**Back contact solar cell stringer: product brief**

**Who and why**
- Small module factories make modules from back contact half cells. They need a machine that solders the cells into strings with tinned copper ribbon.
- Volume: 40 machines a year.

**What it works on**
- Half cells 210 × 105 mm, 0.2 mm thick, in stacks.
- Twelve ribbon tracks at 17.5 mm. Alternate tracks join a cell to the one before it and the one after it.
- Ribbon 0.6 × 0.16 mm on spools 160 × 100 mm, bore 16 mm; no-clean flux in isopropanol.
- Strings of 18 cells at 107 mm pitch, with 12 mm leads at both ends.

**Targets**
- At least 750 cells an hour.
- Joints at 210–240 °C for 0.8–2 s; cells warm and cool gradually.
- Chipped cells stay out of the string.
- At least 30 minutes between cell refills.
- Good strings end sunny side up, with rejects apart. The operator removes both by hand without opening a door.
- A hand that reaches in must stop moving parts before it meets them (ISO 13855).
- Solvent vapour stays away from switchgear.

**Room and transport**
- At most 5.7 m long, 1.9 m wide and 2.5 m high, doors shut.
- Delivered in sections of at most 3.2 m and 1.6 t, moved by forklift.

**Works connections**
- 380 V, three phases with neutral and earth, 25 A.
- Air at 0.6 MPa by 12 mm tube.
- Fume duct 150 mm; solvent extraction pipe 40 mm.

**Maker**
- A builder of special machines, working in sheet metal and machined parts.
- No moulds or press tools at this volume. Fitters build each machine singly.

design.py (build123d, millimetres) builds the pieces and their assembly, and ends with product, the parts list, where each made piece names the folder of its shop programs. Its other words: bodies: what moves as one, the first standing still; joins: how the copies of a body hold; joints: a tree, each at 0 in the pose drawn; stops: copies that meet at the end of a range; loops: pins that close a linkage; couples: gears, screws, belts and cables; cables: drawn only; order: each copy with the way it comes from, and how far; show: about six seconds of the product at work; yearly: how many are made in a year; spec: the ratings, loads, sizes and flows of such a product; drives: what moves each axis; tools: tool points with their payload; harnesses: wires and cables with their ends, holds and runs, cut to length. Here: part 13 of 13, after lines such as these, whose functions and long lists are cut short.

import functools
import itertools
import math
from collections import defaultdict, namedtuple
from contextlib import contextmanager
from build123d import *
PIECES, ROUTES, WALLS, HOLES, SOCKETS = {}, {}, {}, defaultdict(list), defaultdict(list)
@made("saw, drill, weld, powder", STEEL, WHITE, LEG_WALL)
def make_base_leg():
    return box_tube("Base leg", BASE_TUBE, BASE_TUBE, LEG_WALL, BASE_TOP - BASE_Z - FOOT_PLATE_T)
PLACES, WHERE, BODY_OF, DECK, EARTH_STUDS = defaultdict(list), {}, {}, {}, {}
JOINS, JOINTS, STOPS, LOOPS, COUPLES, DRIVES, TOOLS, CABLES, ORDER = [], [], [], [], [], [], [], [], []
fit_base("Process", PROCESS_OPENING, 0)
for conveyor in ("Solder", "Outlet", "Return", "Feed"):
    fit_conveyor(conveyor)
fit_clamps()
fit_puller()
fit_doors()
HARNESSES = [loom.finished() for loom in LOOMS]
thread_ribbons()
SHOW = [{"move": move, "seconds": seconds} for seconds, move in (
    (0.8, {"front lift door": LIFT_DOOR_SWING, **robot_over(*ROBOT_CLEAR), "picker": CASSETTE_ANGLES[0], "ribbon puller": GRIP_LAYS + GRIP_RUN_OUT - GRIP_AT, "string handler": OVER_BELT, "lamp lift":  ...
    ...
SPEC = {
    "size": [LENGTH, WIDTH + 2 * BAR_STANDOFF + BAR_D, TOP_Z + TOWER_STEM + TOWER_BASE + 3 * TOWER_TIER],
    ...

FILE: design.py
product = {
    "name": "Back contact solar cell stringer",
    "yearly": 40,
    "pieces": {name: entry for name, entry in PIECES.items() if PLACES[name]},
    "bodies": {body: [name for name in BODY_OF if BODY_OF[name] == body] for body in ["frame", *(j["moves"] for j in JOINTS)]},
    "joins": JOINS,
    "joints": JOINTS,
    "stops": STOPS,
    "loops": LOOPS,
    "couples": COUPLES,
    "drives": DRIVES,
    "tools": TOOLS,
    "cables": CABLES,
    "harnesses": HARNESSES,
    "order": ORDER,
    "show": SHOW,
    "spec": SPEC,
}
